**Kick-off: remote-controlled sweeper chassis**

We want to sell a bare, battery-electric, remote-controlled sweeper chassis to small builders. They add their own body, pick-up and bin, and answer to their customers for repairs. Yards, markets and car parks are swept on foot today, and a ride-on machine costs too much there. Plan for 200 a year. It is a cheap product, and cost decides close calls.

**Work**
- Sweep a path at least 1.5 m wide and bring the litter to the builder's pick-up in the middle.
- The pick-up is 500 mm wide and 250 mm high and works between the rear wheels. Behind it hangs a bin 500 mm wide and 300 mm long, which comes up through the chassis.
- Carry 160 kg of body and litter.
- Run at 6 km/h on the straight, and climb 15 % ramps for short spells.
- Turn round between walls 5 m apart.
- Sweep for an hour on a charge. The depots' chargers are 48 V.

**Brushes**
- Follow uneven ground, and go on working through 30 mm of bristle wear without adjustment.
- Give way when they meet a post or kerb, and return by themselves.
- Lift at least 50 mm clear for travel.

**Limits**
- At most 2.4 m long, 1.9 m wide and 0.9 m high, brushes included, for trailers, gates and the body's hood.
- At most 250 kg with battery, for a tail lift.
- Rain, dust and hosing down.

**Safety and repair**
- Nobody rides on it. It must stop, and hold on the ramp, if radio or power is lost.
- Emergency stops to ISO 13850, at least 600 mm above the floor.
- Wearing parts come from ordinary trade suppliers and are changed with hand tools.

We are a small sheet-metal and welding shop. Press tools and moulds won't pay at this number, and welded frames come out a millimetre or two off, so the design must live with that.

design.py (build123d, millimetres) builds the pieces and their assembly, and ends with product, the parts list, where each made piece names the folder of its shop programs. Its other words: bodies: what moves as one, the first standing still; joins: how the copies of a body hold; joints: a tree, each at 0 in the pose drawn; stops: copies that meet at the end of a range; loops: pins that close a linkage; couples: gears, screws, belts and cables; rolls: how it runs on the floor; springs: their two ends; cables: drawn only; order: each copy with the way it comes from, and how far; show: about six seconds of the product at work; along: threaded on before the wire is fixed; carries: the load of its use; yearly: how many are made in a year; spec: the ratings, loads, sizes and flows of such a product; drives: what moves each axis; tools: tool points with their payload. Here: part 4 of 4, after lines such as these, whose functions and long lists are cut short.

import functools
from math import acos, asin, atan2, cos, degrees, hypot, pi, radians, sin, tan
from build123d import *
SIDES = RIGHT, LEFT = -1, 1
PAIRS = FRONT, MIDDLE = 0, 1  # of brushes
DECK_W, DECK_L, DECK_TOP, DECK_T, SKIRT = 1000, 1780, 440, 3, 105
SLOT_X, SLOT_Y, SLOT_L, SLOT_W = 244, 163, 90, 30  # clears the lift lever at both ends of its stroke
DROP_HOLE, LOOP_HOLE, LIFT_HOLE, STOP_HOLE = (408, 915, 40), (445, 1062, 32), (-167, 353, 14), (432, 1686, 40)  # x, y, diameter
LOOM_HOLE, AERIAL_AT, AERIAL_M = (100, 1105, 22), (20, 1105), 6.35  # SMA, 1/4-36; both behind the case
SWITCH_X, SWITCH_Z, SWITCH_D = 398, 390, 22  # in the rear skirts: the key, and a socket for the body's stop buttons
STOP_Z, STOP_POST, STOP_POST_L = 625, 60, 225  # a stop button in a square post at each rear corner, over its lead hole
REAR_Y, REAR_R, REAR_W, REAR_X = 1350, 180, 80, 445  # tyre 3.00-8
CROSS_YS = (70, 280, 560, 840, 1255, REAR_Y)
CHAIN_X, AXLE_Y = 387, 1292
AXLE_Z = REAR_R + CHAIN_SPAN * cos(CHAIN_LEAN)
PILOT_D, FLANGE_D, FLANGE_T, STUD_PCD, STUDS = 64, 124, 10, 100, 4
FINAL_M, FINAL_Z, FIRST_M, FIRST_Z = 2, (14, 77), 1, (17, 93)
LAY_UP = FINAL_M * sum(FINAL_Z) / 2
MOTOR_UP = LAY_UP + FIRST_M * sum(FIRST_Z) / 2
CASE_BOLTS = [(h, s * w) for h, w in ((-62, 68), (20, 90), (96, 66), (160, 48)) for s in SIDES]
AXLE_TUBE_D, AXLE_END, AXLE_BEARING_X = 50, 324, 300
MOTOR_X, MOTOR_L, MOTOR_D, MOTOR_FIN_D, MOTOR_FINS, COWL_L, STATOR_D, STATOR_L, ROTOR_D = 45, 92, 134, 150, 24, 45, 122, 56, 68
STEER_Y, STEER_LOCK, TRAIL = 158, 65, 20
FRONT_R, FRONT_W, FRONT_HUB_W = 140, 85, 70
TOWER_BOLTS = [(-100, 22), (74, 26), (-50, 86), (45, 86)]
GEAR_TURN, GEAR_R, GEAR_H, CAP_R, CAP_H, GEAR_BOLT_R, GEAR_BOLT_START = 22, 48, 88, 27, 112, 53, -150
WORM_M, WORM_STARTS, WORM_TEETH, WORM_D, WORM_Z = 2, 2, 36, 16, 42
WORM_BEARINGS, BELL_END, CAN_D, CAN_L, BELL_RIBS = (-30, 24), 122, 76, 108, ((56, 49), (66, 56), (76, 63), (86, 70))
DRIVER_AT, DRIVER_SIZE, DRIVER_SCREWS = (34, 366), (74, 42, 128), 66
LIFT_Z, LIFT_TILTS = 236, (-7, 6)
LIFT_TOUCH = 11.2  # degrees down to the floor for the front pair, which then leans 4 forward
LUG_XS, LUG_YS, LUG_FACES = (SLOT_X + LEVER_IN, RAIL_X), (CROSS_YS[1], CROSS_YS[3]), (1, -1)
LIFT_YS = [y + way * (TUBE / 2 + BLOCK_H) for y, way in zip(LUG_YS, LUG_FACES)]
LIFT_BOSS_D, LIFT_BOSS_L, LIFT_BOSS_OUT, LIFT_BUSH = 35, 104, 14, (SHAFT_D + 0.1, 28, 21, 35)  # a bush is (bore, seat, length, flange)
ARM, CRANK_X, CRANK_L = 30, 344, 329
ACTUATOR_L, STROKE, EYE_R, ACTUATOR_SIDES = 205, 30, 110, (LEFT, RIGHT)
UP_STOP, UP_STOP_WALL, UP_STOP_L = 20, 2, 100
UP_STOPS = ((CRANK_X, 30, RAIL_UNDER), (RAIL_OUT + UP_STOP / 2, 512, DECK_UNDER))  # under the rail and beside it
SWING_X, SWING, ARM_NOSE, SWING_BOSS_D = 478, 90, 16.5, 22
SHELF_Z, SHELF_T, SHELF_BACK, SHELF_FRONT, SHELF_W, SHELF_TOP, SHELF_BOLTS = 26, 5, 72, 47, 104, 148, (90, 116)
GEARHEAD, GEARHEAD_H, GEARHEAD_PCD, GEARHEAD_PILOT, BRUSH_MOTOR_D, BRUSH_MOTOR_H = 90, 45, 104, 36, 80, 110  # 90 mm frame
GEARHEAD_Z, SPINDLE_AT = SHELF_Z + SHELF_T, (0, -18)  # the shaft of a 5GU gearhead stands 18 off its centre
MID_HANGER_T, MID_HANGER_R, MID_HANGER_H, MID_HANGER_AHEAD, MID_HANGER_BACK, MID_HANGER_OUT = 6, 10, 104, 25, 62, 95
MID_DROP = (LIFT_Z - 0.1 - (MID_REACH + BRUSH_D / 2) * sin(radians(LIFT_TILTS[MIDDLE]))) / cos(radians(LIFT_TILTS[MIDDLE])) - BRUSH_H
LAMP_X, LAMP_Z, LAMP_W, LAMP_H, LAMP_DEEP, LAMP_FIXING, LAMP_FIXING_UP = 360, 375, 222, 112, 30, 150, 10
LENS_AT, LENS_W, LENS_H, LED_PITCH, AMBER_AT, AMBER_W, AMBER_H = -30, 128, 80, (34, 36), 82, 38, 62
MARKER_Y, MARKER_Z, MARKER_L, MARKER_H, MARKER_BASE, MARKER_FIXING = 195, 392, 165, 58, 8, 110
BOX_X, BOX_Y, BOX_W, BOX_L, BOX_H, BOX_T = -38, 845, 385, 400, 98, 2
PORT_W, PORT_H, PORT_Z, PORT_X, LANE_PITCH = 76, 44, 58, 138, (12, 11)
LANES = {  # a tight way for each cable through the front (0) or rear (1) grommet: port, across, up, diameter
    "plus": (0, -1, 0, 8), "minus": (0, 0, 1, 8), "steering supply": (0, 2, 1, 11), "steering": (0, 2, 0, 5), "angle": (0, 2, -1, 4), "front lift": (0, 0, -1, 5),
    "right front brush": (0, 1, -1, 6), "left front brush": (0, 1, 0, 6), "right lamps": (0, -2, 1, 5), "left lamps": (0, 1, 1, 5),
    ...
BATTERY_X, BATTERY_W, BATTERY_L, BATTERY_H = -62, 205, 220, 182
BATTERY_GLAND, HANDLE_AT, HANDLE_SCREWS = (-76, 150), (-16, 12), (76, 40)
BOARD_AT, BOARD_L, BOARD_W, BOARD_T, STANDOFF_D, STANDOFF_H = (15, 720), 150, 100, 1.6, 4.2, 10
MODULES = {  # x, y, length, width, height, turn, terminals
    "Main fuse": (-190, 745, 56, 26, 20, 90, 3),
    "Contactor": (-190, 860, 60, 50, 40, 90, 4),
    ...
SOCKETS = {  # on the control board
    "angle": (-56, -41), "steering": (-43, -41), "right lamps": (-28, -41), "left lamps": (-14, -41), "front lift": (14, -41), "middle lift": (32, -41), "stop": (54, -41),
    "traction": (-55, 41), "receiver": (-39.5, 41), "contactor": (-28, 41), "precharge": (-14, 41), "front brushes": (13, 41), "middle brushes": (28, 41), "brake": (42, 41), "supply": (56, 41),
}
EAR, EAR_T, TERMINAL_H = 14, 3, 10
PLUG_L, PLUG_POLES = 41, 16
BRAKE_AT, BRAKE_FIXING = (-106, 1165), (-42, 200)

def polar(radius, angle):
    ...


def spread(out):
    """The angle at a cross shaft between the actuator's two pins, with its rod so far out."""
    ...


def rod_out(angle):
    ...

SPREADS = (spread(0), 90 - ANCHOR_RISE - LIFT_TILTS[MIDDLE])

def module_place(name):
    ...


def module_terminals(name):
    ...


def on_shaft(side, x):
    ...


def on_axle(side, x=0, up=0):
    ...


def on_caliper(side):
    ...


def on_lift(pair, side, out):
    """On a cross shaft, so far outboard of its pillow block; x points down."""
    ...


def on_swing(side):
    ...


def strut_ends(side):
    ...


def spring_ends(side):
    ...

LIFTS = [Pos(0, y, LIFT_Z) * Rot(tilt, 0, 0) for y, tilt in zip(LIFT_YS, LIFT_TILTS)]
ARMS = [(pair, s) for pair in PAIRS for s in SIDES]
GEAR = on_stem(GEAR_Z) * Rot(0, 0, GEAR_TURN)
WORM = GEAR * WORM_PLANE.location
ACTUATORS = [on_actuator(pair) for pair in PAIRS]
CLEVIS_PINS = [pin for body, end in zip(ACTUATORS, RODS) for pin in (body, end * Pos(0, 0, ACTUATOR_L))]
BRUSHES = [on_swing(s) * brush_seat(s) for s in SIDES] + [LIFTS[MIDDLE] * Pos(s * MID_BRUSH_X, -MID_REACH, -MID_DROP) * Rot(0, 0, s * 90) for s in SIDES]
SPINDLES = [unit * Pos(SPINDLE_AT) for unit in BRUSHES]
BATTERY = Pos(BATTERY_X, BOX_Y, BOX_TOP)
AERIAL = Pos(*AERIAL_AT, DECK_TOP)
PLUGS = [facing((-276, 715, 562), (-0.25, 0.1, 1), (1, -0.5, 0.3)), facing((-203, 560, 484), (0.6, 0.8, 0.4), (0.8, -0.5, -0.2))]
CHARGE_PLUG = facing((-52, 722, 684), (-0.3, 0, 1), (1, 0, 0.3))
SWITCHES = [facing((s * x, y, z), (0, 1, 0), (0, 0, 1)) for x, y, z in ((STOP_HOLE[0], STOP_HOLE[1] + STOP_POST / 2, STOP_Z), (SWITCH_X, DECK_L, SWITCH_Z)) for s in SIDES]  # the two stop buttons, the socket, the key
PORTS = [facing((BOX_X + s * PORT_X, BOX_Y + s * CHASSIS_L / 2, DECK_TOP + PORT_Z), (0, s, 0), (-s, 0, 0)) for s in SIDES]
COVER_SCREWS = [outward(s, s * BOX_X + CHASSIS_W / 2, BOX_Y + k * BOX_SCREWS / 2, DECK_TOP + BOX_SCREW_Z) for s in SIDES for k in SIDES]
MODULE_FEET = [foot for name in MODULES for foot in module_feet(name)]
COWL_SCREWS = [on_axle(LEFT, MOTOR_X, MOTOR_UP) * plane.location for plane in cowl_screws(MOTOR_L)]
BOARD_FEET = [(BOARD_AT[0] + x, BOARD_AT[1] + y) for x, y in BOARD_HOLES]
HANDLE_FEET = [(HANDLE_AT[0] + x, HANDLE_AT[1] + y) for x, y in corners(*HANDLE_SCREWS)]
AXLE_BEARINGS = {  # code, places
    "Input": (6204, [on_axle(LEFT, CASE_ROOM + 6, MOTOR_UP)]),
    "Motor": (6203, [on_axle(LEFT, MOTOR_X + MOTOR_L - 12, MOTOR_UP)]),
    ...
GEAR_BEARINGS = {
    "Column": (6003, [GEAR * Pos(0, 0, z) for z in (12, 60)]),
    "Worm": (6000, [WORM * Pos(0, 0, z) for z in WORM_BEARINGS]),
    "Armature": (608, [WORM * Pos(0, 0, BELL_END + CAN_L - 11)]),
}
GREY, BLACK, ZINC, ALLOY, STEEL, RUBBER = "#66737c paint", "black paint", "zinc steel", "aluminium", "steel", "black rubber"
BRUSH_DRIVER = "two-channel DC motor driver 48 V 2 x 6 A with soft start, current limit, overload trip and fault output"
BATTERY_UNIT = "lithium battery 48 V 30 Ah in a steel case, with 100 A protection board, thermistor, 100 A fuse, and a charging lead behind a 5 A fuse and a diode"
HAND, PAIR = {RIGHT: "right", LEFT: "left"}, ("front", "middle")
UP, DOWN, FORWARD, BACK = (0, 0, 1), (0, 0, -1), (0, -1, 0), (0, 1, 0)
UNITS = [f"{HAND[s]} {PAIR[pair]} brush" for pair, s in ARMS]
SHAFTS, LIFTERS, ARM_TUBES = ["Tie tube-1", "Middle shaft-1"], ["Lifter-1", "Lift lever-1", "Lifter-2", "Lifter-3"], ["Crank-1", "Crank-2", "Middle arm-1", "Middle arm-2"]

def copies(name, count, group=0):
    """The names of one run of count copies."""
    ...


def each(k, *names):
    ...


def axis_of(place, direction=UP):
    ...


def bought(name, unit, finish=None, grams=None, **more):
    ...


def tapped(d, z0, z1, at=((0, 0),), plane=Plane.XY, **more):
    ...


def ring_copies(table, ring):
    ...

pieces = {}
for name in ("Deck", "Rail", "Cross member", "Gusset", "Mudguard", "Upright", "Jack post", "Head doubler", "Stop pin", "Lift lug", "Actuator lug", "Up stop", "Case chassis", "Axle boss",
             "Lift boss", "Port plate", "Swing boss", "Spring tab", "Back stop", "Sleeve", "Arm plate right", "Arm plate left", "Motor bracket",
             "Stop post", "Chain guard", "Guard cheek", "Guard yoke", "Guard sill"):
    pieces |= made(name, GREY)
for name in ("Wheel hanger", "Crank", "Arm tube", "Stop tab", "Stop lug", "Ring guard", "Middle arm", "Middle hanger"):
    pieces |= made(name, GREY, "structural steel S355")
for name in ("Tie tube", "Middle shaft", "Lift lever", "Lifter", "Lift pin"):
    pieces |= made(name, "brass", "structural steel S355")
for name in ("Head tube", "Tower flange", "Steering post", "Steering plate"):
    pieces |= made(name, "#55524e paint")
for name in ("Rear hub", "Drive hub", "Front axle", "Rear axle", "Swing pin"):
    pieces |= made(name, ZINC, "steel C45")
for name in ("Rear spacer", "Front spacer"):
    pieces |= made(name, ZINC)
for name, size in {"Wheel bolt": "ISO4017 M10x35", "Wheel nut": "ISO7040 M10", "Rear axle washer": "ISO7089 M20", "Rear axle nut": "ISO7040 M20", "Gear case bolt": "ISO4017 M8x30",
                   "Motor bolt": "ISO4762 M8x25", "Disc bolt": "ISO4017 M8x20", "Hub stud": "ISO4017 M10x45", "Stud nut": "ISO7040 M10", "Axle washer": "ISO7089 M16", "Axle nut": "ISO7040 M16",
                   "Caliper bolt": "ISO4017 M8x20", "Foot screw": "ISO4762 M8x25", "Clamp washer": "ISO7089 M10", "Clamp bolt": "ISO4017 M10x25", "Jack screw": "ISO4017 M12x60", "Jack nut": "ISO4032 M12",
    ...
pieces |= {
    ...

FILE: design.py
    **bought("Main fuse", "fuse block 58 V with an 80 A MIDI fuse and a 5 A blade fuse", "black plastic", 60),
    **bought("Contactor", "DC contactor 48 V 100 A, coil 12 V 6 W", "black plastic", 350),
    **bought("Precharge relay", "precharge relay 60 V 2 A, coil 12 V, with a 47 ohm 25 W resistor and a 0 to 5 V output of the bus voltage", "black plastic", 70),
    **bought("Branch fuses", "fuse block 58 V with three 20 A blade fuses", "black plastic", 50),
    **bought("Traction controller", "brushless motor controller 48 V 40 A with regenerative braking, speed output, undervoltage and overcurrent protection", ALLOY, 900),
    **bought("Drive converter", "DC converter 48 V to 12 V 60 A with current limit", ALLOY, 560),
    **bought("Control converter", "DC converter 48 V to 12 V 15 A", ALLOY, 150),
    **bought("Front brush driver", BRUSH_DRIVER, ALLOY, 190), **bought("Middle brush driver", BRUSH_DRIVER, ALLOY, 190),
    **bought("Receiver", "radio receiver 2.4 GHz 5 V, 8 channels, with failsafe", "black plastic", 15),
    **bought("Case seal", "self-adhesive EPDM foam tape 10 x 5, joined to a frame", RUBBER, 12, material="foam"),
    **bought("Grommet", "membrane cable entry 76 x 44, 10 ways, IP65", RUBBER, 14, material="rubber EPDM"),
    **bought("Rear grommet", "membrane cable entry 76 x 44, 13 ways, IP65", RUBBER, 14, material="rubber EPDM"),
    **bought("Loom grommet", "rubber grommet for a 22 mm hole", RUBBER, 2, material="rubber EPDM"),
    **bought("Deck grommet", "rubber grommet for a 14 mm hole", RUBBER, 1, material="rubber EPDM"),
    **bought("Stop button", "emergency stop switch 22 mm, 10 A, IP65", "red plastic", 60, threads=tapped(SWITCH_D, -14, 0, male=True, pitch=1)),
    **bought("Stop socket", "two-pole panel socket 22 mm, 10 A, IP65, with a bridging cap", "black plastic", 30, threads=tapped(SWITCH_D, -14, 0, male=True, pitch=1)),
    **bought("Key switch", "key switch 22 mm, 60 V 5 A, IP65", "black plastic", 80, threads=tapped(SWITCH_D, -14, 0, male=True, pitch=1)),
    **bought("Switch nut", "ring nut M22 x 1", "black plastic", 3, threads=tapped(SWITCH_D, 0, 6, pitch=1)),
    **bought("Battery", BATTERY_UNIT, BLACK, 11500, threads=tapped(4, BATTERY_H, BATTERY_H - 9, HANDLE_FEET)),
    **bought("Aerial", "stub aerial 2.4 GHz with SMA bulkhead", "black plastic", 10, threads=tapped(AERIAL_M, -8, 0, male=True, pitch=0.7)),
    **bought("Aerial nut", "SMA nut 1/4-36", "brass", 0.5, threads=tapped(AERIAL_M, 0, 2, pitch=0.7)),
    **bought("Battery handle", "folding chest handle 110", ZINC, 160), **bought("Handle grip", "folding chest handle 110", "black plastic", 15),
    **bought("Power plug", "two-pole battery plug pair SB50 with 16 mm2 contacts, 120 A", "yellow plastic", 70), **bought("Charge plug", "charging plug 48 V 5 A", "white plastic", 8),
}

bodies = {
    "frame": ["Deck-1"],
    "motor rotor": each(0, "Motor rotor", "Input bearing inner", "Motor bearing inner"),
    "layshaft": ["Layshaft-1", *copies("Layshaft bearing inner", 2)],
    "differential": ["Differential case-1", *copies("Differential pinion", 2), *copies("Differential bearing inner", 2)],  # the pinions turn on their pin in a bend
    "fork": [*each(0, "Fork", "Stem", "Lower cone", "Upper cone", "Stem locknut", "Universal joint", "Steering shaft", "Worm wheel", "Front axle"), "Stop pin-3", *copies("Front spacer", 3),
             *copies("Axle washer", 2, 1), *copies("Axle nut", 2, 1), *[copy for name in ("Pinch bolt", "Front wheel bearing inner", "Column bearing inner") for copy in copies(name, 2)]],
    "worm": [*each(0, "Worm", "Steering armature", "Armature bearing inner"), *copies("Worm bearing inner", 2)],
    "front wheel": ["Front rim-1", "Front tyre-1", *copies("Front wheel bearing outer", 2)],
}
joints = [
    {"name": "traction", "type": "hinge", "on": "frame", "moves": "differential", "at": (0, AXLE_Y, AXLE_Z), "axis": (1, 0, 0)},
    {"name": "layshaft", "type": "hinge", "on": "frame", "moves": "layshaft", "at": (0, AXLE_Y, AXLE_Z + LAY_UP), "axis": (1, 0, 0)},
    {"name": "traction motor", "type": "hinge", "on": "frame", "moves": "motor rotor", "at": (MOTOR_X, AXLE_Y, AXLE_Z + MOTOR_UP), "axis": (1, 0, 0)},
    {"name": "steering", "type": "hinge", "on": "frame", "moves": "fork", "at": (0, STEER_Y, DECK_TOP), "axis": UP, "range": [-STEER_LOCK, STEER_LOCK]},
    {"name": "steering motor", "type": "hinge", "on": "frame", "moves": "worm", "at": tuple(WORM.position), "axis": axis_of(WORM)},
    {"name": "front wheel", "type": "hinge", "on": "fork", "moves": "front wheel", "at": (0, STEER_Y + TRAIL, FRONT_R), "axis": (1, 0, 0)},
]
couples = [
    {"follows": "layshaft", "drive": "traction", "ratio": -FINAL_Z[1] / FINAL_Z[0], "between": ["Layshaft-1", "Differential case-1"], "unit": True},
    {"follows": "traction motor", "drive": "layshaft", "ratio": -FIRST_Z[1] / FIRST_Z[0], "between": ["Motor rotor-1", "Layshaft-1"], "unit": True},
    {"follows": "steering motor", "drive": "steering", "ratio": -WORM_TEETH / WORM_STARTS, "between": ["Worm-1", "Worm wheel-1"], "unit": True},
]
drives = [  # the control board holds the speed to 0.2 g sideways, well under the 0.45 g that tips the laden machine: 6.8 km/h up to 33 degrees of steering, 3.7 km/h at full lock
    {"joint": "traction", "by": ["Motor stator-1", "Motor rotor-1"], "rated": 69, "peak": 170, "speed": 600, "brake": True},
    {"joint": "steering", "by": ["Steering motor-1", "Steering armature-1"], "rated": 40, "peak": 60, "speed": 60, "brake": False},
]
joins = [
    *[[copy, "Deck-1", "weld"] for copy in [*copies("Cross member", len(CROSS_YS)), *each(0, "Head doubler", "Case chassis")]],  # MIG, stitched on the sheet
    *[[copy, "Head doubler-1", "weld"] for copy in [*copies("Stop pin", 2), *copies("Cross member", 2)]],
    *[[a, b, "weld"] for a, b in (("Head tube-1", "Tower flange-1"), ("Steering post-1", "Tower flange-1"), ("Steering plate-1", "Steering post-1"), ("Stem-1", "Fork-1"), ("Stop pin-3", "Fork-1"))],
    *[[copy, "Case chassis-1", "weld"] for copy in copies("Port plate", 2)],  # tight all round
    ["Lower cup-1", "Head tube-1", "press"], ["Upper cup-1", "Head tube-1", "press"], ["Lower seal-1", "Head tube-1", "press"], ["Upper seal-1", "Head tube-1", "press"],
    *[[copy, "Front rim-1", "press"] for copy in copies("Front wheel bearing outer", 2)],
    *[["Universal joint-1", copy, "clamp"] for copy in each(0, "Stem", "Steering shaft")],
    ["Grommet-1", "Port plate-1", "snap"], ["Rear grommet-1", "Port plate-2", "snap"], ["Deck grommet-1", "Deck-1", "snap"], ["Loom grommet-1", "Deck-1", "snap"], ["Case seal-1", "Case cover-1", "glue"],
    *[[copy, "Case chassis-1", "press"] for copy in [*copies("Module stud", len(MODULE_FEET)), *copies("Standoff", len(BOARD_FEET)), *copies("Cover nut", len(COVER_SCREWS))]],
    *[[copy, "Case cover-1", "press"] for copy in copies("Battery stud", 2)],
]
loops, stops = [], [{"joint": "steering", "at": s * STEER_LOCK, "between": ["Stop pin-3", f"Stop pin-{k + 1}"]} for k, s in enumerate(SIDES)]
TOUCH_OUT = round(rod_out(SPREADS[FRONT] + LIFT_TOUCH), 1)
for pair, name in enumerate(PAIR):
    out, turns = rod_out(SPREADS[pair]), sorted(round(LUG_FACES[pair] * (spread(end) - SPREADS[pair]), 1) + 0 for end in (0, STROKE))
    bodies[f"{name} shaft"] = [SHAFTS[pair], *LIFTERS[2 * pair:2 * pair + 2], *[copy for piece in ("Lift pin", "Pillow block ring", "Ring screw", "Set collar", "Collar screw", "Tube cap") for copy in copies(piece, 2, pair)]]
    bodies[f"{name} actuator"] = [f"Lift actuator-{pair + 1}", *each(2 * pair, "Clevis bolt", "Clevis nut")]
    bodies[f"{name} rod"] = [f"Actuator rod-{pair + 1}", *each(2 * pair + 1, "Clevis bolt", "Clevis nut")]
    joints += [
        {"name": f"{name} actuator pivot", "type": "hinge", "on": "frame", "moves": f"{name} actuator", "at": tuple(ACTUATORS[pair].position), "axis": (1, 0, 0), "range": [-5, 5]},
        {"name": f"{name} lift", "type": "slide", "on": f"{name} actuator", "moves": f"{name} rod", "at": tuple((ACTUATORS[pair] * Pos(0, 0, 125)).position), "axis": axis_of(ACTUATORS[pair]),
         "range": [round(end - out, 2) + 0 for end in (0, STROKE)]},
        {"name": f"{name} lift pivot", "type": "hinge", "on": "frame", "moves": f"{name} shaft", "at": (0, LIFT_YS[pair], LIFT_Z), "axis": (1, 0, 0), "range": turns},
    ]
    loops += [{"between": [f"{name} rod", f"{name} shaft"], "at": tuple(CLEVIS_PINS[2 * pair + 1].position), "axis": (1, 0, 0)}]
    drives += [{"joint": f"{name} lift", "by": each(pair, "Lift actuator", "Actuator rod"), "rated": 750, "peak": 1000, "speed": 10, "brake": True}]
    joins += [[f"Actuator lug-{pair + 1}", "Cross member-3", "weld"]]
for k, (pair, s) in enumerate(ARMS):
    arm, (_, y, z) = f"{HAND[s]} {PAIR[pair]}", UP_STOPS[pair]
    ahead, up = LIFT_YS[pair] - y + UP_STOP / 2, z - UP_STOP_L - LIFT_Z
    top = (ARM / 2, SHELF_BOLTS[0] + MID_HANGER_H / 2 - MID_DROP)[pair]
    rise = round(degrees(atan2(up, ahead) - asin(top / hypot(ahead, up))) + LIFT_TILTS[pair] + (LIFT_TOUCH, 0)[pair], 1)  # from the floor to the up stop
    bodies[f"{arm} arm"] = [ARM_TUBES[k], f"Lift boss-{k + 1}", *copies("Lift bush", 2, k)]
    joints += [{"name": f"{arm} float", "type": "hinge", "on": f"{PAIR[pair]} shaft", "moves": f"{arm} arm", "at": tuple(on_lift(pair, s, LIFT_BOSS_OUT + LIFT_BOSS_L / 2).position), "axis": (1, 0, 0),
                "range": [-rise, 0], **({"after": {"front lift": TOUCH_OUT}} if pair == FRONT else {})}]
    stops += [{"joint": f"{arm} float", "at": 0, "between": [ARM_TUBES[k], f"Lift pin-{k + 1}"]},
              {"joint": f"{arm} float", "at": -rise, "between": [ARM_TUBES[k] if pair == FRONT else f"Middle hanger-{k - 1}", f"Up stop-{k + 1}"]}]
    joins += [[LIFTERS[k], copy, "weld"] for copy in (SHAFTS[pair], f"Lift pin-{k + 1}")] + [[ARM_TUBES[k], f"Lift boss-{k + 1}", "weld"]]
    joins += [[f"Lift lug-{k + 1}", "Cross member-2" if pair == FRONT else f"Rail-{k - 1}", "weld"], [f"Up stop-{k + 1}", f"Rail-{k % 2 + 1}", "weld"]]
    joins += [[copy, f"Lift boss-{k + 1}", "press"] for copy in copies("Lift bush", 2, k)] + [[f"Tube cap-{k + 1}", SHAFTS[pair], "press"]]
for k, s in enumerate(SIDES):
    hand, tabs = HAND[s], copies("Spring tab", 4, k)
    bodies[f"{hand} wheel"] = [*each(k, "Rear hub", "Rear rim", "Rear tyre", "Sprocket"), *copies("Rear wheel bearing outer", 2, k), *copies("Wheel bolt", STUDS, k), *copies("Wheel nut", STUDS, k)]
    bodies[f"{hand} half shaft"] = [*each(k, "Half shaft", "Side gear", "Half shaft bearing inner", "Hub key", "Drive hub", "Brake disc", "Axle washer", "Axle nut"), f"Sprocket-{k + 3}",
                                    *copies("Disc bolt", STUDS, k), *copies("Hub stud", STUDS, k), *copies("Stud nut", STUDS, k)]
    bodies[f"{hand} front arm"] += [*each(k, "Arm tube", "Swing boss", "Back stop", "Stop tab", "Stop screw", "Stop buffer", "Stop nut"), *copies("Bush", 2, k), *tabs[1:3], *each(2 * k + 1, "Ball stud", "Ball nut")]
    bodies[f"{hand} middle arm"] += [f"Middle hanger-{k + 1}"]
    bodies[f"{hand} sleeve"] = [*each(k, "Sleeve", "Ring guard", "Stop lug", "Swing pin", "Pin washer", "Pin nut"), f"Arm plate {hand}-1", tabs[0], *each(2 * k, "Ball stud", "Ball nut")]
    joints += [
        {"name": f"{hand} half shaft", "type": "hinge", "on": "frame", "moves": f"{hand} half shaft", "at": (s * AXLE_BEARING_X, AXLE_Y, AXLE_Z), "axis": (1, 0, 0)},
        {"name": f"{hand} wheel", "type": "hinge", "on": "frame", "moves": f"{hand} wheel", "at": (s * REAR_X, REAR_Y, REAR_R), "axis": (1, 0, 0)},
        {"name": f"{hand} swing", "type": "hinge", "on": f"{hand} front arm", "moves": f"{hand} sleeve", "at": tuple(on_swing(s).position), "axis": axis_of(LIFTS[FRONT], (0, 0, s)), "range": [0, SWING]},
    ]
    stops += [{"joint": f"{hand} swing", "at": 0, "between": each(k, "Stop lug", "Stop buffer")}, {"joint": f"{hand} swing", "at": SWING, "between": each(k, "Sleeve", "Back stop")}]
    couples += [
        {"follows": f"{hand} half shaft", "drive": "traction", "ratio": 1, "between": each(k, "Side gear", "Differential pinion"), "unit": True},
        {"follows": f"{hand} wheel", "drive": f"{hand} half shaft", "between": [f"Sprocket-{k + 1}", f"Sprocket-{k + 3}"], "belt": f"Chain-{k + 1}"},
    ]
    joins += [[*each(k, a, b), "weld"] for a, b in (("Wheel hanger", "Rail"), ("Gusset", "Wheel hanger"), ("Axle boss", "Wheel hanger"), ("Arm tube", "Crank"), ("Swing boss", "Arm tube"), ("Stop tab", "Arm tube"),
                                                    ("Back stop", "Arm tube"), ("Back stop", "Crank"), ("Stop lug", "Sleeve"), ("Middle hanger", "Middle arm"))]
    joins += [[tab, copy, "weld"] for tab, copy in zip(tabs, each(k, "Sleeve", "Crank", "Crank", "Rail"))]
    joins += [[copy, "Deck-1", "weld"] for copy in each(k, "Rail", "Mudguard", "Upright", "Jack post", "Stop post", "Guard sill")]
    joins += [[*each(k, side, "Chain guard"), "weld"] for side in ("Guard cheek", "Guard yoke")] + [[*each(k, "Post cap", "Stop post"), "press"]]
    joins += [[copy, f"Rail-{k + 1}", "weld"] for copy in copies("Cross member", len(CROSS_YS))]
    joins += [[f"Gusset-{k + 1}", f"Cross member-{len(CROSS_YS)}", "weld"], *[[copy, f"Arm plate {hand}-1", "weld"] for copy in each(k, "Sleeve", "Ring guard")]]
    joins += [[copy, f"{name}-{k + 1}", "press"] for name, seated in (("Rear hub", copies("Rear wheel bearing outer", 2, k)), ("Swing boss", copies("Bush", 2, k))) for copy in seated]
for k, (name, unit, (pair, s)) in enumerate(zip(UNITS, SPINDLES, ARMS)):
    carrier = f"{HAND[s]} {('sleeve', 'middle arm')[pair]}"
    bodies[carrier] += [*each(k, "Motor bracket", "Gearhead", "Brush motor"), *[copy for piece in ("Bracket washer", "Bracket bolt", "Bracket nut") for copy in copies(piece, 2, k)],
                        *copies("Gearhead screw", 4, k), *copies("Gearhead nut", 4, k)]
    bodies[name] = [*each(k, "Gearhead shaft", "Brush hub", "Hub washer", "Hub screw", "Brush disc", "Bristles"), *copies("Brush washer", 3, k), *copies("Brush bolt", 3, k)]
    joints += [{"name": name, "type": "hinge", "on": carrier, "moves": name, "at": tuple((unit * Pos(0, 0, GEARHEAD_Z)).position), "axis": axis_of(unit, (0, 0, -s))}]
    drives += [{"joint": name, "by": each(k, "Gearhead", "Gearhead shaft"), "rated": 7, "peak": 14, "speed": 720, "brake": False}]
for k, place in enumerate(PLUGS):
    bodies[f"plug {k + 1}"] = each(k, "Power plug")
    joints += [{"name": f"plug {k + 1}", "type": "ball", "on": "frame", "moves": f"plug {k + 1}", "at": tuple((place * Pos(PLUG_POLES / 2, 0, PLUG_L)).position), "axis": axis_of(place), "range": [-5, 5], "slack": True}]


# Order of assembly. Screws in tapped holes go in with threadlocker, and through bolts have nylon-insert nuts

def put(names, way=None, travel=60):
    return {"put": [names] if isinstance(names, str) else names, **({"from": way, "travel": travel} if way else {})}


def from_below(names, *moves):
    """Up from under the deck, and in by these moves, which are listed from its place outward."""
    return {**put(names), "path": [*moves, (0, 0, -400)]}


def group(name, steps, way, travel):
    return [{"group": name, "steps": steps}, put(f"@{name}", way, travel)]


def brush_unit_steps(k):
    """Bracket, gear motor, hub and brush; the unit comes off whole by its two nuts."""
    up, down, ahead, back = (axis_of(BRUSHES[k], way) for way in (UP, DOWN, FORWARD, BACK))
    return [put(f"Motor bracket-{k + 1}", ahead), put(copies("Bracket washer", 2, k), ahead), put(copies("Bracket bolt", 2, k), ahead), put(copies("Bracket nut", 2, k), back),
            put(each(k, "Gearhead", "Brush motor", "Gearhead shaft"), up, 200), put(copies("Gearhead screw", 4, k), up, 130), put(copies("Gearhead nut", 4, k), down), *[put(copy, down) for copy in each(k, "Brush hub", "Hub washer", "Hub screw")],
            put(each(k, "Brush disc", "Bristles"), down), put(copies("Brush washer", 3, k), down, 140), put(copies("Brush bolt", 3, k), down, 140)]


def ball_stud_steps(n):
    return [put(f"Ball stud-{n}", axis_of(LIFTS[FRONT], DOWN), 30), put(f"Ball nut-{n}", axis_of(LIFTS[FRONT]), 30)]


def arm_steps(k):
    """An arm on its boss, with all that it carries."""
    pair, s = ARMS[k]
    out, inward = (s, 0, 0), (-s, 0, 0)
    up, down, ahead, back = (axis_of(LIFTS[pair], way) for way in (UP, DOWN, FORWARD, BACK))
    bushes = [put(copy, way, 30) for copy, way in zip(copies("Lift bush", 2, k), (inward, out))]
    steps = [put(f"Lift boss-{k + 1}"), put(ARM_TUBES[k], ahead)]
    if pair == MIDDLE:
        return steps + [put(f"Middle hanger-{k - 1}", ahead), *bushes, *brush_unit_steps(k)]
    tabs = copies("Spring tab", 4, k)
    steps += [put(f"Arm tube-{k + 1}", out), put(f"Swing boss-{k + 1}", up), put(f"Stop tab-{k + 1}", ahead), put(f"Back stop-{k + 1}", up), put(tabs[1], inward), put(tabs[2], up), *bushes,
              *[put(copy, way, 30) for copy, way in zip(copies("Bush", 2, k), (down, up))], *ball_stud_steps(2 * k + 2)]
    steps += group(f"{HAND[s]} stop", [put(each(k, "Stop screw", "Stop buffer")), put(f"Stop nut-{k + 1}", inward, 30)], out, 30)
    steps += group(f"{HAND[s]} sleeve", [put(f"Sleeve-{k + 1}"), put(f"Stop lug-{k + 1}", ahead), put(tabs[0], back), put(f"Arm plate {HAND[s]}-1", ahead, 80),
                                         put(f"Ring guard-{k + 1}", axis_of(BRUSHES[k], out), 30), *ball_stud_steps(2 * k + 1), *brush_unit_steps(k)], out, 120)
    return steps + [put(f"Swing pin-{k + 1}", up, 80), *[put(copy, down, 25) for copy in each(k, "Pin washer", "Pin nut")], put(f"Swing spring-{k + 1}", down, 30)]


order = [put("Deck-1"), put(copies("Rail", 2), DOWN, 120), put(copies("Cross member", len(CROSS_YS)), DOWN, 120), put("Head doubler-1", DOWN, 120), put(copies("Stop pin", 2), DOWN, 120),
         put(copies("Wheel hanger", 2), DOWN, 80), put(copies("Gusset", 2), DOWN, 270), *[put(f"Axle boss-{k + 1}", (s, 0, 0), 200) for k, s in enumerate(SIDES)],
         put([*copies("Lift lug", 4), *copies("Actuator lug", 2), *copies("Up stop", 4), "Spring tab-4", "Spring tab-8"], DOWN, 120), put(copies("Mudguard", 2), DOWN, 80),
         put([*copies("Upright", 2), *copies("Jack post", 2), *copies("Stop post", 2), *copies("Guard sill", 2)], UP)]
order += group("tub", [put("Case chassis-1"), put([*copies("Module stud", len(MODULE_FEET)), *copies("Standoff", len(BOARD_FEET))], DOWN, 20),
                       *[put(copies("Cover nut", 2, k), (s, 0, 0), 20) for k, s in enumerate(SIDES)], put("Port plate-1", FORWARD), put("Port plate-2", BACK)], UP, 60)
order += [put("Grommet-1", FORWARD), put("Rear grommet-1", BACK), put(["Loom grommet-1", "Aerial-1"], UP), put("Aerial nut-1", DOWN),
          put([*copies("Stop button", 2), "Stop socket-1", "Key switch-1"], BACK), {**put(copies("Switch nut", 2)), "path": [(0, -40, 0), (0, 0, 100)]}, put(copies("Switch nut", 2, 1), FORWARD)]  # the first two go down the open posts
for k, s in enumerate(SIDES):
    out, inward = (s, 0, 0), (-s, 0, 0)
    order += [put(each(k, "Head lamp", "Head lamp lens", "Indicator lens"), FORWARD), put(copies("Bezel screw", 4, k), FORWARD), put(copies("Lamp screw", 2, k), BACK, 30),
              put(each(k, "Marker lamp", "Marker red lens", "Marker amber lens"), out), put(copies("Marker screw", 2, k), inward, 30)]
    order += group(f"{HAND[s]} wheel", [put(f"Rear hub-{k + 1}"), put(each(2 * k, "Rear wheel bearing inner", "Rear wheel bearing outer"), inward), put(f"Rear spacer-{k + 1}", out, 100),
                                        put(each(2 * k + 1, "Rear wheel bearing inner", "Rear wheel bearing outer"), out), put(f"Sprocket-{k + 1}", inward), put(each(k, "Rear rim", "Rear tyre"), out, 100),
                                        put(copies("Wheel bolt", STUDS, k), inward), put(copies("Wheel nut", STUDS, k), out, 100)], DOWN, 300)
    order += [put(f"Rear axle-{k + 1}", out, 250), put(f"Rear axle washer-{k + 1}", inward), put(f"Rear axle nut-{k + 1}", inward)]
for pair, name in enumerate(PAIR):
    ends = [(2 * pair + k, (s, 0, 0)) for k, s in enumerate(SIDES)]
    order += [{"group": f"{name} shaft", "steps": [put(SHAFTS[pair]), *[put(copy, out, 200) for k, out in ends for copy in (LIFTERS[k], f"Lift pin-{k + 1}")]]},
              {"put": [f"@{name} shaft"], "path": [(0, -15, -62), (0, -18, -52), (0, 0, -300)] if pair == FRONT else [(0, 0, -300)]},
              *[put(each(k, "Pillow block", "Pillow block ring"), out, 160) for k, out in ends],
              *[{**put(copies(piece, 2, k)), "path": [(0, travel * LUG_FACES[pair], 0), tuple(Vector(out) * 400)]}
                for k, out in ends for piece, travel in (("Block washer", 70), ("Block bolt", 70), ("Block nut", -30))],
              put(copies("Ring screw", 2, pair), axis_of(LIFTS[pair], DOWN), 300)]
    aside = (0, 55 * LUG_FACES[pair], 0)
    order += [from_below(each(pair, "Lift actuator", "Actuator rod"), (0, 0, -30), aside, (-40 * ACTUATOR_SIDES[pair], 0, 0))]
    for piece, travel in (("Clevis bolt", -45), ("Clevis nut", 20)):
        (anchor, eye), along = copies(piece, 2, pair), (travel * ACTUATOR_SIDES[pair], 0, 0)
        order += [from_below(anchor, along), from_below(eye, along, aside)]
for k, (pair, s) in enumerate(ARMS):
    order += [*group(f"{HAND[s]} {PAIR[pair]} arm", arm_steps(k), (s, 0, 0), 200), put(f"Set collar-{k + 1}", (s, 0, 0), 30), put(f"Collar screw-{k + 1}", axis_of(LIFTS[pair], DOWN), 20),
              put(f"Tube cap-{k + 1}", (s, 0, 0), 30)]
order += [put(f"Relief spring-{k + 1}", (s, 0, 0), 40) for k, s in enumerate(SIDES)]
fork_steps = [put("Fork-1"), put("Stem-1", UP), put("Stop pin-3", UP)]
order += group("tower", [put("Tower flange-1"), put("Head tube-1", DOWN, 100), put("Steering post-1", UP), put("Steering plate-1", UP),
                         put(["Lower cone-1", "Lower cup-1"], DOWN), put("Lower seal-1", DOWN)], UP, 150)
order += [put(copies("Tower bolt", len(TOWER_BOLTS)), UP, 40),
          *group("fork", fork_steps, DOWN, 250),
          put(["Upper cone-1", "Upper cup-1"], UP, 200), put("Stem locknut-1", UP, 200), put("Upper seal-1", UP, 200)]
order += group("front wheel", [put(["Front rim-1", "Front tyre-1"]), put(each(0, "Front wheel bearing inner", "Front wheel bearing outer"), (-1, 0, 0)), put("Front spacer-3", (1, 0, 0), 100),
                               put(each(1, "Front wheel bearing inner", "Front wheel bearing outer"), (1, 0, 0))], DOWN, 200)
order += [put(copies("Front spacer", 2), DOWN, 160), put("Front axle-1", (1, 0, 0), 260), *[put(copy, (s, 0, 0)) for k, s in enumerate(SIDES) for copy in each(k + 2, "Axle washer", "Axle nut")],
          put("Universal joint-1", UP, 150)]
order += group("steering gear", [put([*each(0, "Steering housing", "Steering lid", "Steering shaft", "Worm wheel", "Angle sensor", "Worm", "Steering armature", "Steering motor"),
                                      *ring_copies(GEAR_BEARINGS, "inner"), *ring_copies(GEAR_BEARINGS, "outer")]), put(copies("Steering motor screw", 2), axis_of(WORM), 130)], UP, 100)
order += [put(copies("Steering gear screw", 3), DOWN, 40), put(copies("Pinch bolt", 2), FORWARD),
          put(["Steering driver-1", "Deck grommet-1"], UP), put(["Brake actuator-1", "Brake valve-1"], UP), put(copies("Deck screw", 4), UP, 140), put(copies("Deck nut", 4), DOWN),
          put(copies("Jack nut", 2), UP), put(copies("Jack screw", 2), UP, 80)]

axle_steps = [put([*each(0, "Gear case right", "Gear case left", "Axle tube right", "Axle tube left", "Motor housing", "Motor cowl", "Motor stator", "Hall board", "Motor rotor", "Layshaft", "Differential case"),
                   *[copy for name in ("Differential pinion", "Side gear", "Half shaft", "Oil seal") for copy in copies(name, 2)], *ring_copies(AXLE_BEARINGS, "inner"), *ring_copies(AXLE_BEARINGS, "outer")]),
              put(copies("Gear case bolt", len(CASE_BOLTS)), (-1, 0, 0), 40), put(copies("Motor bolt", 4), (-1, 0, 0), 26), *[put(f"Cowl screw-{k + 1}", axis_of(place), 20) for k, place in enumerate(COWL_SCREWS)],
              put(copies("Axle foot", 2), DOWN), put(copies("Foot screw", 4), UP)]
for k, s in enumerate(SIDES):
    out, inward = (s, 0, 0), (-s, 0, 0)
    axle_steps += [put(f"Hub key-{k + 1}", axis_of(on_shaft(s, 0), (1, 0, 0)))]
    axle_steps += group(f"{HAND[s]} hub", [put(f"Drive hub-{k + 1}"), put(f"Sprocket-{k + 3}", out), put(copies("Hub stud", STUDS, k), inward, 90), put(copies("Stud nut", STUDS, k), out),
                                           put(f"Brake disc-{k + 1}", inward), put(copies("Disc bolt", STUDS, k), inward)], out, 120)
    axle_steps += [put(f"Axle washer-{k + 1}", out), put(f"Axle nut-{k + 1}", out), put(f"Caliper-{k + 1}", axis_of(on_caliper(s), (1, 0, 0)), 80), put(copies("Caliper bolt", 2, k), inward, 40)]
order += group("axle", axle_steps, UP, 120)
order += [put([f"{name}-{n}", f"{name}-{n + 2}"], way, 40) for name in ("Clamp washer", "Clamp bolt") for n, way in ((1, FORWARD), (2, BACK))]
order += [{"put": [copy], "in_place": "threaded"} for copy in copies("Chain", 2)]
for k, s in enumerate(SIDES):
    order += group(f"{HAND[s]} chain guard", [put(f"Chain guard-{k + 1}"), put(f"Guard cheek-{k + 1}", (s, 0, 0)), put(f"Guard yoke-{k + 1}", (-s, 0, 0))], UP, 240)
order += [put(copies("Deck screw", 4, 1), UP), *[from_below(copies("Deck nut", 2, k + 2), (0, 0, -70), (-s * 150, 0, 0)) for k, s in enumerate(SIDES)]]  # the nuts pass under the rails
order += [put([f"{name}-1" for name in MODULES], UP, 110), put(copies("Module nut", len(MODULE_FEET)), UP), put("Control board-1", UP, 110), put(copies("Board screw", len(BOARD_FEET)), UP)]
order += group("cover", [put("Case cover-1"), put([*copies("Battery stud", 2), "Case seal-1"], DOWN, 120)], UP, 120)
order += [put(copies("Cover screw", 2, k), (s, 0, 0)) for k, s in enumerate(SIDES)]
order += group("battery", [put("Battery-1"), put(["Battery handle-1", "Handle grip-1"], UP), put(copies("Handle screw", 4), UP)], UP, 60)
order += [put(copies("Battery washer", 2), UP, 30), put(copies("Battery nut", 2), UP, 30), put([*copies("Power plug", 2), "Charge plug-1"], FORWARD), put(copies("Post cap", 2), UP)]


# Cables

def lead(d, finish, *way):
    """A cable along the corners of its way, each rounded as widely as its legs allow. A corner on a moving body is (body, point)."""
    way = [(p[0], Vector(p[1])) if isinstance(p, tuple) and isinstance(p[0], str) else ("frame", Vector(p)) for p in way]
    legs = [b - a for (_, a), (_, b) in zip(way, way[1:])]
    straight = [True, *[a.get_angle(b) < 0.01 for a, b in zip(legs, legs[1:])], True]
    room = [leg.length if straight[k] or straight[k + 1] else leg.length / 2 for k, leg in enumerate(legs)]
    stops = [(*way[0], legs[0])]
    for k, (body, corner) in enumerate(way[1:-1]):
        cut = 0 if straight[k + 1] else min(room[k], room[k + 1])
        stops += [(body, corner - legs[k].normalized() * cut, legs[k]), (body, corner + legs[k + 1].normalized() * cut, legs[k + 1])]
    stops += [(*way[-1], legs[-1])]
    kept = [stop for k, stop in enumerate(stops[:-1]) if k == 0 or min((stop[1] - stops[k + 1][1]).length, (stop[1] - stops[0][1]).length) > 6] + stops[-1:]
    return {"d": d, "finish": finish, "through": [[body, [round(v, 1) for v in at], [round(v, 3) for v in heading.normalized()]] for body, at, heading in kept]}


def point(place, x=0, y=0, z=0):
    return (place * Pos(x, y, z)).position


def terminal(name, k):
    return point(module_place(name), *module_terminals(name)[k], MODULES[name][4] + TERMINAL_H + 3)


def link(d, finish, a, b, z=522):
    """From one terminal over to another."""
    start, end = terminal(*a), terminal(*b)
    return lead(d, finish, start, Vector(*tuple((start + end) / 2)[:2], z), end)


def socket(name, rise=44):
    """Up out of a socket on the control board."""
    at = point(Pos(*BOARD_AT, DECK_TOP + STANDOFF_H + BOARD_T), *SOCKETS[name], 6)
    return at, at + Vector(0, 0, rise)


def port(lane, inside=36, outside=40):
    """Out through a way of a grommet."""
    k, across, up, _ = LANES[lane]
    return [point(PORTS[k], across * LANE_PITCH[0], up * LANE_PITCH[1], z) for z in (-inside, 0, outside)]


def leaving(lane, finish, inside, *outside, room=36):
    """A cable from inside the case, through its way, and on."""
    return lead(LANES[lane][3], finish, *inside, *port(lane, room), *outside)


def loom_hole(k):
    """Down through the deck behind the case, in the middle of the grommet or at one of five places round it."""
    x, y = polar(5.5 if k else 0, 72 * k)
    return [(LOOM_HOLE[0] + x, LOOM_HOLE[1] + y, z) for z in (DECK_TOP + 44, DECK_TOP, 382)]


def pole(k, end, side, out=0):
    return f"plug {k + 1}", point(PLUGS[k], side * PLUG_POLES / 2, 0, end * (PLUG_L + out))


def through_deck(x, y, above=50, below=50):
    return (x, y, DECK_TOP + above), (x, y, DECK_TOP - below)


def switch_back(k, side, length=40):
    """In to a terminal of a switch in the rear skirt."""
    return point(SWITCHES[k], 0, 5 * side, -40 - length), point(SWITCHES[k], 0, 5 * side, -40)


def up_post(k, side, low=382):
    """From under the deck up a post to a terminal of its stop button."""
    return point(SWITCHES[k], low - STOP_Z, 5 * side, -33), point(SWITCHES[k], -8.6, 5 * side, -33)


def to_tail(side, k):
    """Under the last cross members and along a rail."""
    return [(side * 150, 1230, 382 - 4 * k), (side * 160, 1410, 382 - 4 * k), (side * 330, 1430, 386 - 4 * k), (side * 340, 1660, 386 - 4 * k)]


def to_front_brush(k):
    """From a deck slot along the crank, over the swing pin and up to the motor."""
    s = SIDES[k]
    arm, sleeve = f"{HAND[s]} front arm", f"{HAND[s]} sleeve"
    return [*through_deck(s * (SLOT_X - 10), SLOT_Y + 29, 30, 70), (s * 225, 100, 350), (arm, (s * 300, 80, 300)), (arm, (s * 400, 60, 310)), (arm, (s * 460, 34, 312)),
            (sleeve, (s * 518, -12, 314)), (sleeve, (s * 530, -48, 372)), (sleeve, motor_gland(k, -s, 36)), (sleeve, motor_gland(k, -s))]


def motor_gland(k, side, out=0):
    return point(BRUSHES[k], side * (BRUSH_MOTOR_D / 2 + 4 + out), 0, GEARHEAD_Z + GEARHEAD_H + BRUSH_MOTOR_H - 16)


def lamp_back(side, length, x=0):
    return [(side * (LAMP_X + AMBER_AT / 2) + x, y, LAMP_Z + LAMP_FIXING_UP) for y in (length, 0)]


# Rails
#   48 V, 82 A with every drive at its peak: battery (100 A fuse and protection board inside) > two 120 A plugs > fuse block; 16 mm2
#     its 5 A fuse > key switch > control converter, and > precharge relay; 1.5 mm2
#     its 80 A fuse > contactor (100 A); 16 mm2. The board closes it once the precharge relay has brought the bus up, and keeps the brake on if the bus is live before that:
#       traction controller (40 A peak) > three phases, 6 mm2, and the Hall lead > drive motor. It brakes by regeneration, and reports the speed to the board
#       three 20 A fuses, 2.5 mm2 > drive converter and two brush drivers > two cores of 1.5 mm2 each > four brush motors (3.2 A, 6 A peak)
#       each brush channel starts over 2 s, is limited to 6 A, and after 3 s over 4 A shuts off and tells the board, which flashes the indicators
#     the charging lead has a 5 A fuse and a diode inside the battery, so its plug is dead
#   12 V drives, 27 A, 54 A peak: drive converter (60 A) > 6 mm2 > steering driver (80 A) > sleeved loom, 10 mm2 > steering motor (51 A, 75 A peak for 2 s)
#   12 V controls: control converter (15 A) > control board > 3 A fuse > head and marker lamps (2 A)
#     and > 10 A fuse > both stop buttons and the body's stop socket in series, 1.5 mm2 > brake release (2 A), two lift actuators (3 A each), and a 2 A fuse > contactor coil (0.5 A),
#     precharge relay and the brush drivers' enables. Stop, or loss of radio, drops all drives and lets the brake on
#   5 V: regulator on the board (0.2 A) > processor, receiver, steering angle sensor; signal leads to traction controller and steering driver; the aerial is outside the steel case
RED = "red rubber"
GLAND = point(BATTERY, BATTERY_GLAND[0], -BATTERY_L / 2 - 10, BATTERY_GLAND[1])
MOTOR_LEADS = on_axle(LEFT, MOTOR_X + 20, MOTOR_UP) * Rot(0, 0, 135)
DRIVER_X = DRIVER_AT[0] - DRIVER_SIZE[0] / 2
cables = [
    lead(8, RED, GLAND + Vector(-4.5, 0, 0), GLAND + Vector(-4.5, -34, 0), (-240, 700, 655), pole(0, 1, -1, 30), pole(0, 1, -1, -10)),
    lead(8, RUBBER, GLAND + Vector(4.5, 0, -2), GLAND + Vector(4.5, -44, -2), (-232, 690, 648), pole(0, 1, 1, 28), pole(0, 1, 1, -10)),
    lead(8, RED, pole(0, -1, -1, -10), pole(0, -1, -1, 34), (-345, 670, 464), (-385, 560, 456), (-355, 440, 456), (-272, 470, 458), pole(1, -1, -1, 36), pole(1, -1, -1, -10)),
    lead(8, RUBBER, pole(0, -1, 1, -10), pole(0, -1, 1, 40), (-340, 660, 450), (-392, 550, 446), (-360, 422, 446), (-262, 455, 448), pole(1, -1, 1, 36), pole(1, -1, 1, -10)),
    lead(8, RED, terminal("Main fuse", 0), *port("plus", 44, 22), pole(1, 1, -1, 16), pole(1, 1, -1, -10)),
    lead(8, RUBBER, terminal("Traction controller", 1), (-160, 930, 524), (-160, 760, 524), *port("minus", 40, 22), pole(1, 1, 1, 20), pole(1, 1, 1, -10)),
    link(8, RED, ("Main fuse", 1), ("Contactor", 0)), link(8, RED, ("Contactor", 3), ("Traction controller", 0)), link(8, RED, ("Contactor", 3), ("Branch fuses", 3), 528),
    link(3, RED, ("Main fuse", 2), ("Precharge relay", 0), 500), link(3, RED, ("Precharge relay", 2), ("Branch fuses", 2), 492),
    *[link(4, RED, ("Branch fuses", k), (name, 0), 500) for k, name in enumerate(("Front brush driver", "Middle brush driver", "Drive converter"))],
    *[link(4, RUBBER, ("Traction controller", 1), (name, 1), 524) for name in ("Front brush driver", "Middle brush driver", "Drive converter")],
    link(3, RUBBER, ("Drive converter", 1), ("Control converter", 2), 504),
    lead(3, RED, *socket("supply"), (90, 790, 500), terminal("Control converter", 0)),
    lead(3, RUBBER, *socket("supply", 38), (84, 800, 496), terminal("Control converter", 1)),
    *[lead(3, colour, *socket("contactor"), (-140, 820 + 15 * k, 516), terminal("Contactor", k)) for k, colour in ((1, RED), (2, RUBBER))],
    lead(4, RUBBER, *socket("precharge"), (-110, 830, 506), terminal("Precharge relay", 1)),
    lead(4, RUBBER, *socket("front brushes", 36), (20, 796, 498), terminal("Front brush driver", 2)),
    lead(4, RUBBER, *socket("middle brushes"), (28, 850, 506), terminal("Middle brush driver", 2)),
    lead(3, RUBBER, *socket("receiver", 36), (100, 712, 496), terminal("Receiver", 0)),
    lead(5, RUBBER, *socket("traction", 56), (-48, 920, 524), terminal("Traction controller", 6)),
    leaving("aerial", RUBBER, [terminal("Receiver", 1), (138, 780, 502), (130, 960, 504)], *loom_hole(1), point(AERIAL, z=-50), point(AERIAL, z=-8)),
    leaving("key out", RED, [terminal("Main fuse", 2), (-120, 790, 512), (96, 790, 514), (110, 960, 502)], *loom_hole(5), *to_tail(LEFT, 0), *switch_back(3, -1)),
    leaving("key back", RED, [terminal("Control converter", 3), (124, 920, 502)], *loom_hole(4), *to_tail(LEFT, 1), *switch_back(3, 1, 50)),
    leaving("stop out", RED, [*socket("stop"), (76, 800, 516), (78, 960, 502)], *loom_hole(2), *to_tail(RIGHT, 0), *switch_back(2, 1)),
    lead(3, RED, *switch_back(2, -1, 30)[::-1], *up_post(0, -1)),
    lead(3, RED, *up_post(0, 1, 376)[::-1], *to_tail(RIGHT, 1)[:1:-1], *to_tail(LEFT, 3)[2:], *up_post(1, 1, 376)),
    leaving("stop back", RUBBER, [*socket("stop", 50), (100, 800, 518), (102, 960, 502)], *loom_hole(3), *to_tail(LEFT, 2), *up_post(1, -1)),
    *[leaving(f"phase {k + 1}", RUBBER, [terminal("Traction controller", 2 + k), (-100 + 20 * k, 1000 - 9 * k, 526)], (40 + 12 * k, 1140, 640),
              point(MOTOR_LEADS, 130, 0, 9 * k), point(MOTOR_LEADS, MOTOR_FIN_D / 2, 0, 9 * k), room=36 + 9 * k) for k in range(3)],
    leaving("hall", RUBBER, [terminal("Traction controller", 5), (-30, 970, 526)], (80, 1140, 640), point(MOTOR_LEADS, 130, 0, 28), point(MOTOR_LEADS, MOTOR_FIN_D / 2, 0, 28), room=64),
    leaving("brake", RUBBER, [*socket("brake", 56), (126, 900, 520)], (130, 1130, 480), (120, BRAKE_AT[1], DECK_TOP + 29), (BRAKE_AT[0] + 180, BRAKE_AT[1], DECK_TOP + 29)),
    *[lead(6, RUBBER, (BRAKE_AT[0] + s * 30, BRAKE_AT[1], DECK_TOP + 84), (BRAKE_AT[0] + s * 70, BRAKE_AT[1], DECK_TOP + 84), *bends, point(on_caliper(s), 118, 0, -50), point(on_caliper(s), 118, 0, 8))
      for s, bends in ((RIGHT, [(-205, 1262, 600), (-225, 1335, 585), (-240, 1320, 665)]), (LEFT, [(20, 1200, 570), (150, 1225, 580)]))],  # brake hoses
    leaving("steering supply", RUBBER, [terminal("Drive converter", 2), (60, 915, 526), (-140, 780, 526)], (-110, 520, 455), (-40, 440, 452), (-50, DRIVER_AT[1], 500), (DRIVER_X, DRIVER_AT[1], 505)),
    leaving("steering", RUBBER, socket("steering", 42), (-100, 530, 450), (-25, 450, 448), (-40, DRIVER_AT[1], 480), (DRIVER_X, DRIVER_AT[1], 482), room=28),
    lead(15, RUBBER, (DRIVER_X, DRIVER_AT[1], 530), (-75, DRIVER_AT[1], 530), (-45, 300, 680), (10, 250, 762), (95, 212, 770), point(WORM, 14, CAN_D / 2 + 40, BELL_END + 8), point(WORM, 0, CAN_D / 2 + 14, BELL_END + 17)),
    leaving("angle", RUBBER, socket("angle", 30), (-110, 500, 446), (-60, 400, 460), (-50, 330, 600), (-10, 270, 740), point(GEAR, 40, 20, CAP_H + 44), point(GEAR, 40, 0, CAP_H + 2), room=24),
    leaving("right front brush", RUBBER, [terminal("Front brush driver", 3), (10, 790, 512), (-130, 735, 492)], (-120, 520, 452), (-80, 400, 490), (-200, 255, 500), *to_front_brush(0)),
    leaving("left front brush", RUBBER, [terminal("Front brush driver", 4), (30, 780, 516), (-130, 745, 502)], (-90, 520, 452), (-60, 420, 450), (-40, 290, 480), (115, 270, 510), (200, 215, 492), *to_front_brush(1)),
    leaving("right middle brush", RUBBER, [terminal("Middle brush driver", 3), (60, 930, 510)], (-60, 1078, 470), (-216, 1090, 446), (-340, 940, 446), (-510, 890, 446), (-585, 930, 550), (-540, 1020, 650), (-450, 1062, 610),
            *through_deck(-LOOP_HOLE[0], LOOP_HOLE[1], 70), (-480, 740, 320), (-505, 890, 50), ("right middle arm", (-500, 620, 220)), *[("right middle arm", motor_gland(2, RIGHT, out)) for out in (40, 0)]),
    leaving("left middle brush", RUBBER, [terminal("Middle brush driver", 4), (110, 930, 510)], (220, 1090, 446), (340, 960, 470), *through_deck(DROP_HOLE[0], DROP_HOLE[1]), (430, 790, 300),
            *[("left middle arm", motor_gland(3, LEFT, out)) for out in (60, 0)]),
    leaving("front lift", RUBBER, [*socket("front lift", 36), (-130, 712, 488)], (-165, 480, 446), (-167, 410, 480), *through_deck(*LIFT_HOLE[:2], 30), (0, 420, 370),
            *[("front actuator", point(ACTUATORS[FRONT], x, 0, 42)) for x in (-110, -57)]),
    leaving("middle lift", RUBBER, [*socket("middle lift", 56), (96, 800, 524)], *loom_hole(0), (20, 900, 380), (-60, 680, 370),
            *[("middle actuator", point(ACTUATORS[MIDDLE], x, 0, 42)) for x in (-110, -57)]),
    leaving("right lamps", RUBBER, [*socket("right lamps", 56), (-150, 720, 520)], (-330, 520, 446), (-440, 400, 446), (-380, 300, 446), (-240, 330, 446), (-150, 420, 446), (-90, 380, 480), (-205, 250, 490),
            *through_deck(-SLOT_X - 6, SLOT_Y + 33, 40, 64), (-300, 150, 376), (-405, 120, 385), *lamp_back(RIGHT, 40)),
    leaving("left lamps", RUBBER, [*socket("left lamps", 52), (-120, 705, 512)], (-80, 530, 450), (-50, 420, 460), (-30, 290, 470), (120, 280, 490), (195, 235, 480),
            *through_deck(SLOT_X - 10, SLOT_Y + 37, 26, 40), (205, 170, 380), (205, 70, 384), (380, 70, 384), *lamp_back(LEFT, 40)),
    *[lead(4, RUBBER, *lamp_back(s, 40, 2)[::-1], (s * 440, 120, 390), (s * 450, MARKER_Y, MARKER_Z), (s * DECK_W / 2, MARKER_Y, MARKER_Z)) for s in SIDES],
    lead(4, RUBBER, GLAND + Vector(0, 0, 6), GLAND + Vector(0, -24, 6), (-90, 712, 726), point(CHARGE_PLUG, z=36), point(CHARGE_PLUG, z=15)),
]

product = {
    "name": "Remote-control sweeper chassis",
    "yearly": 200,
    "pieces": pieces,
    "bodies": bodies,
    "joins": joins,
    "joints": joints,
    "couples": couples,
    "drives": drives,
    "loops": loops,
    "stops": stops,
    "springs": [*[{"copy": f"Swing spring-{k + 1}", "from": [f"{HAND[s]} front arm", tuple(strut_ends(s)[1])], "to": [f"{HAND[s]} sleeve", tuple(strut_ends(s)[0])]} for k, s in enumerate(SIDES)],
                *[{"copy": f"Relief spring-{k + 1}", "from": [f"{HAND[s]} front arm", tuple(spring_ends(s)[0])], "to": ["frame", tuple(spring_ends(s)[1])]} for k, s in enumerate(SIDES)]],
    "rolls": {"along": FORWARD, "wheels": [["front wheel", "Front tyre-1"], ["right wheel", "Rear tyre-1"], ["left wheel", "Rear tyre-2"]], "driven_by": "right wheel"},
    "cables": cables,
    "order": order,
    "tools": [{"on": "Deck-1", "at": (0, BOX_Y, DECK_TOP), "payload_kg": 160}],
    "carries": [{"on": ["Deck-1"], "newtons": 1600}],
    "show": [
        {"move": {"front lift": TOUCH_OUT, **{name: 1440 for name in UNITS}}, "seconds": 2.4},
        {"move": {"traction": 250, "right front float": -4, **{name: 2160 for name in UNITS}}, "seconds": 1, "steady": True},
        {"move": {"traction": 400, "steering": 45, "right front float": 0, "right swing": 45, **{name: 2880 for name in UNITS}}, "seconds": 1, "steady": True},
        {"move": {"traction": 600, "steering": -30, "right swing": 0, "left swing": 45, **{name: 3890 for name in UNITS}}, "seconds": 1.4, "steady": True},
        {"move": {"traction": 700, "steering": 0, "left swing": 0, "front lift": TOUCH_OUT - 10, "middle lift": 10, **{name: 4610 for name in UNITS}}, "seconds": 1, "steady": True},
    ],
    "spec": {"grams": 206000, "volts": 48, "watts": 1500},
}
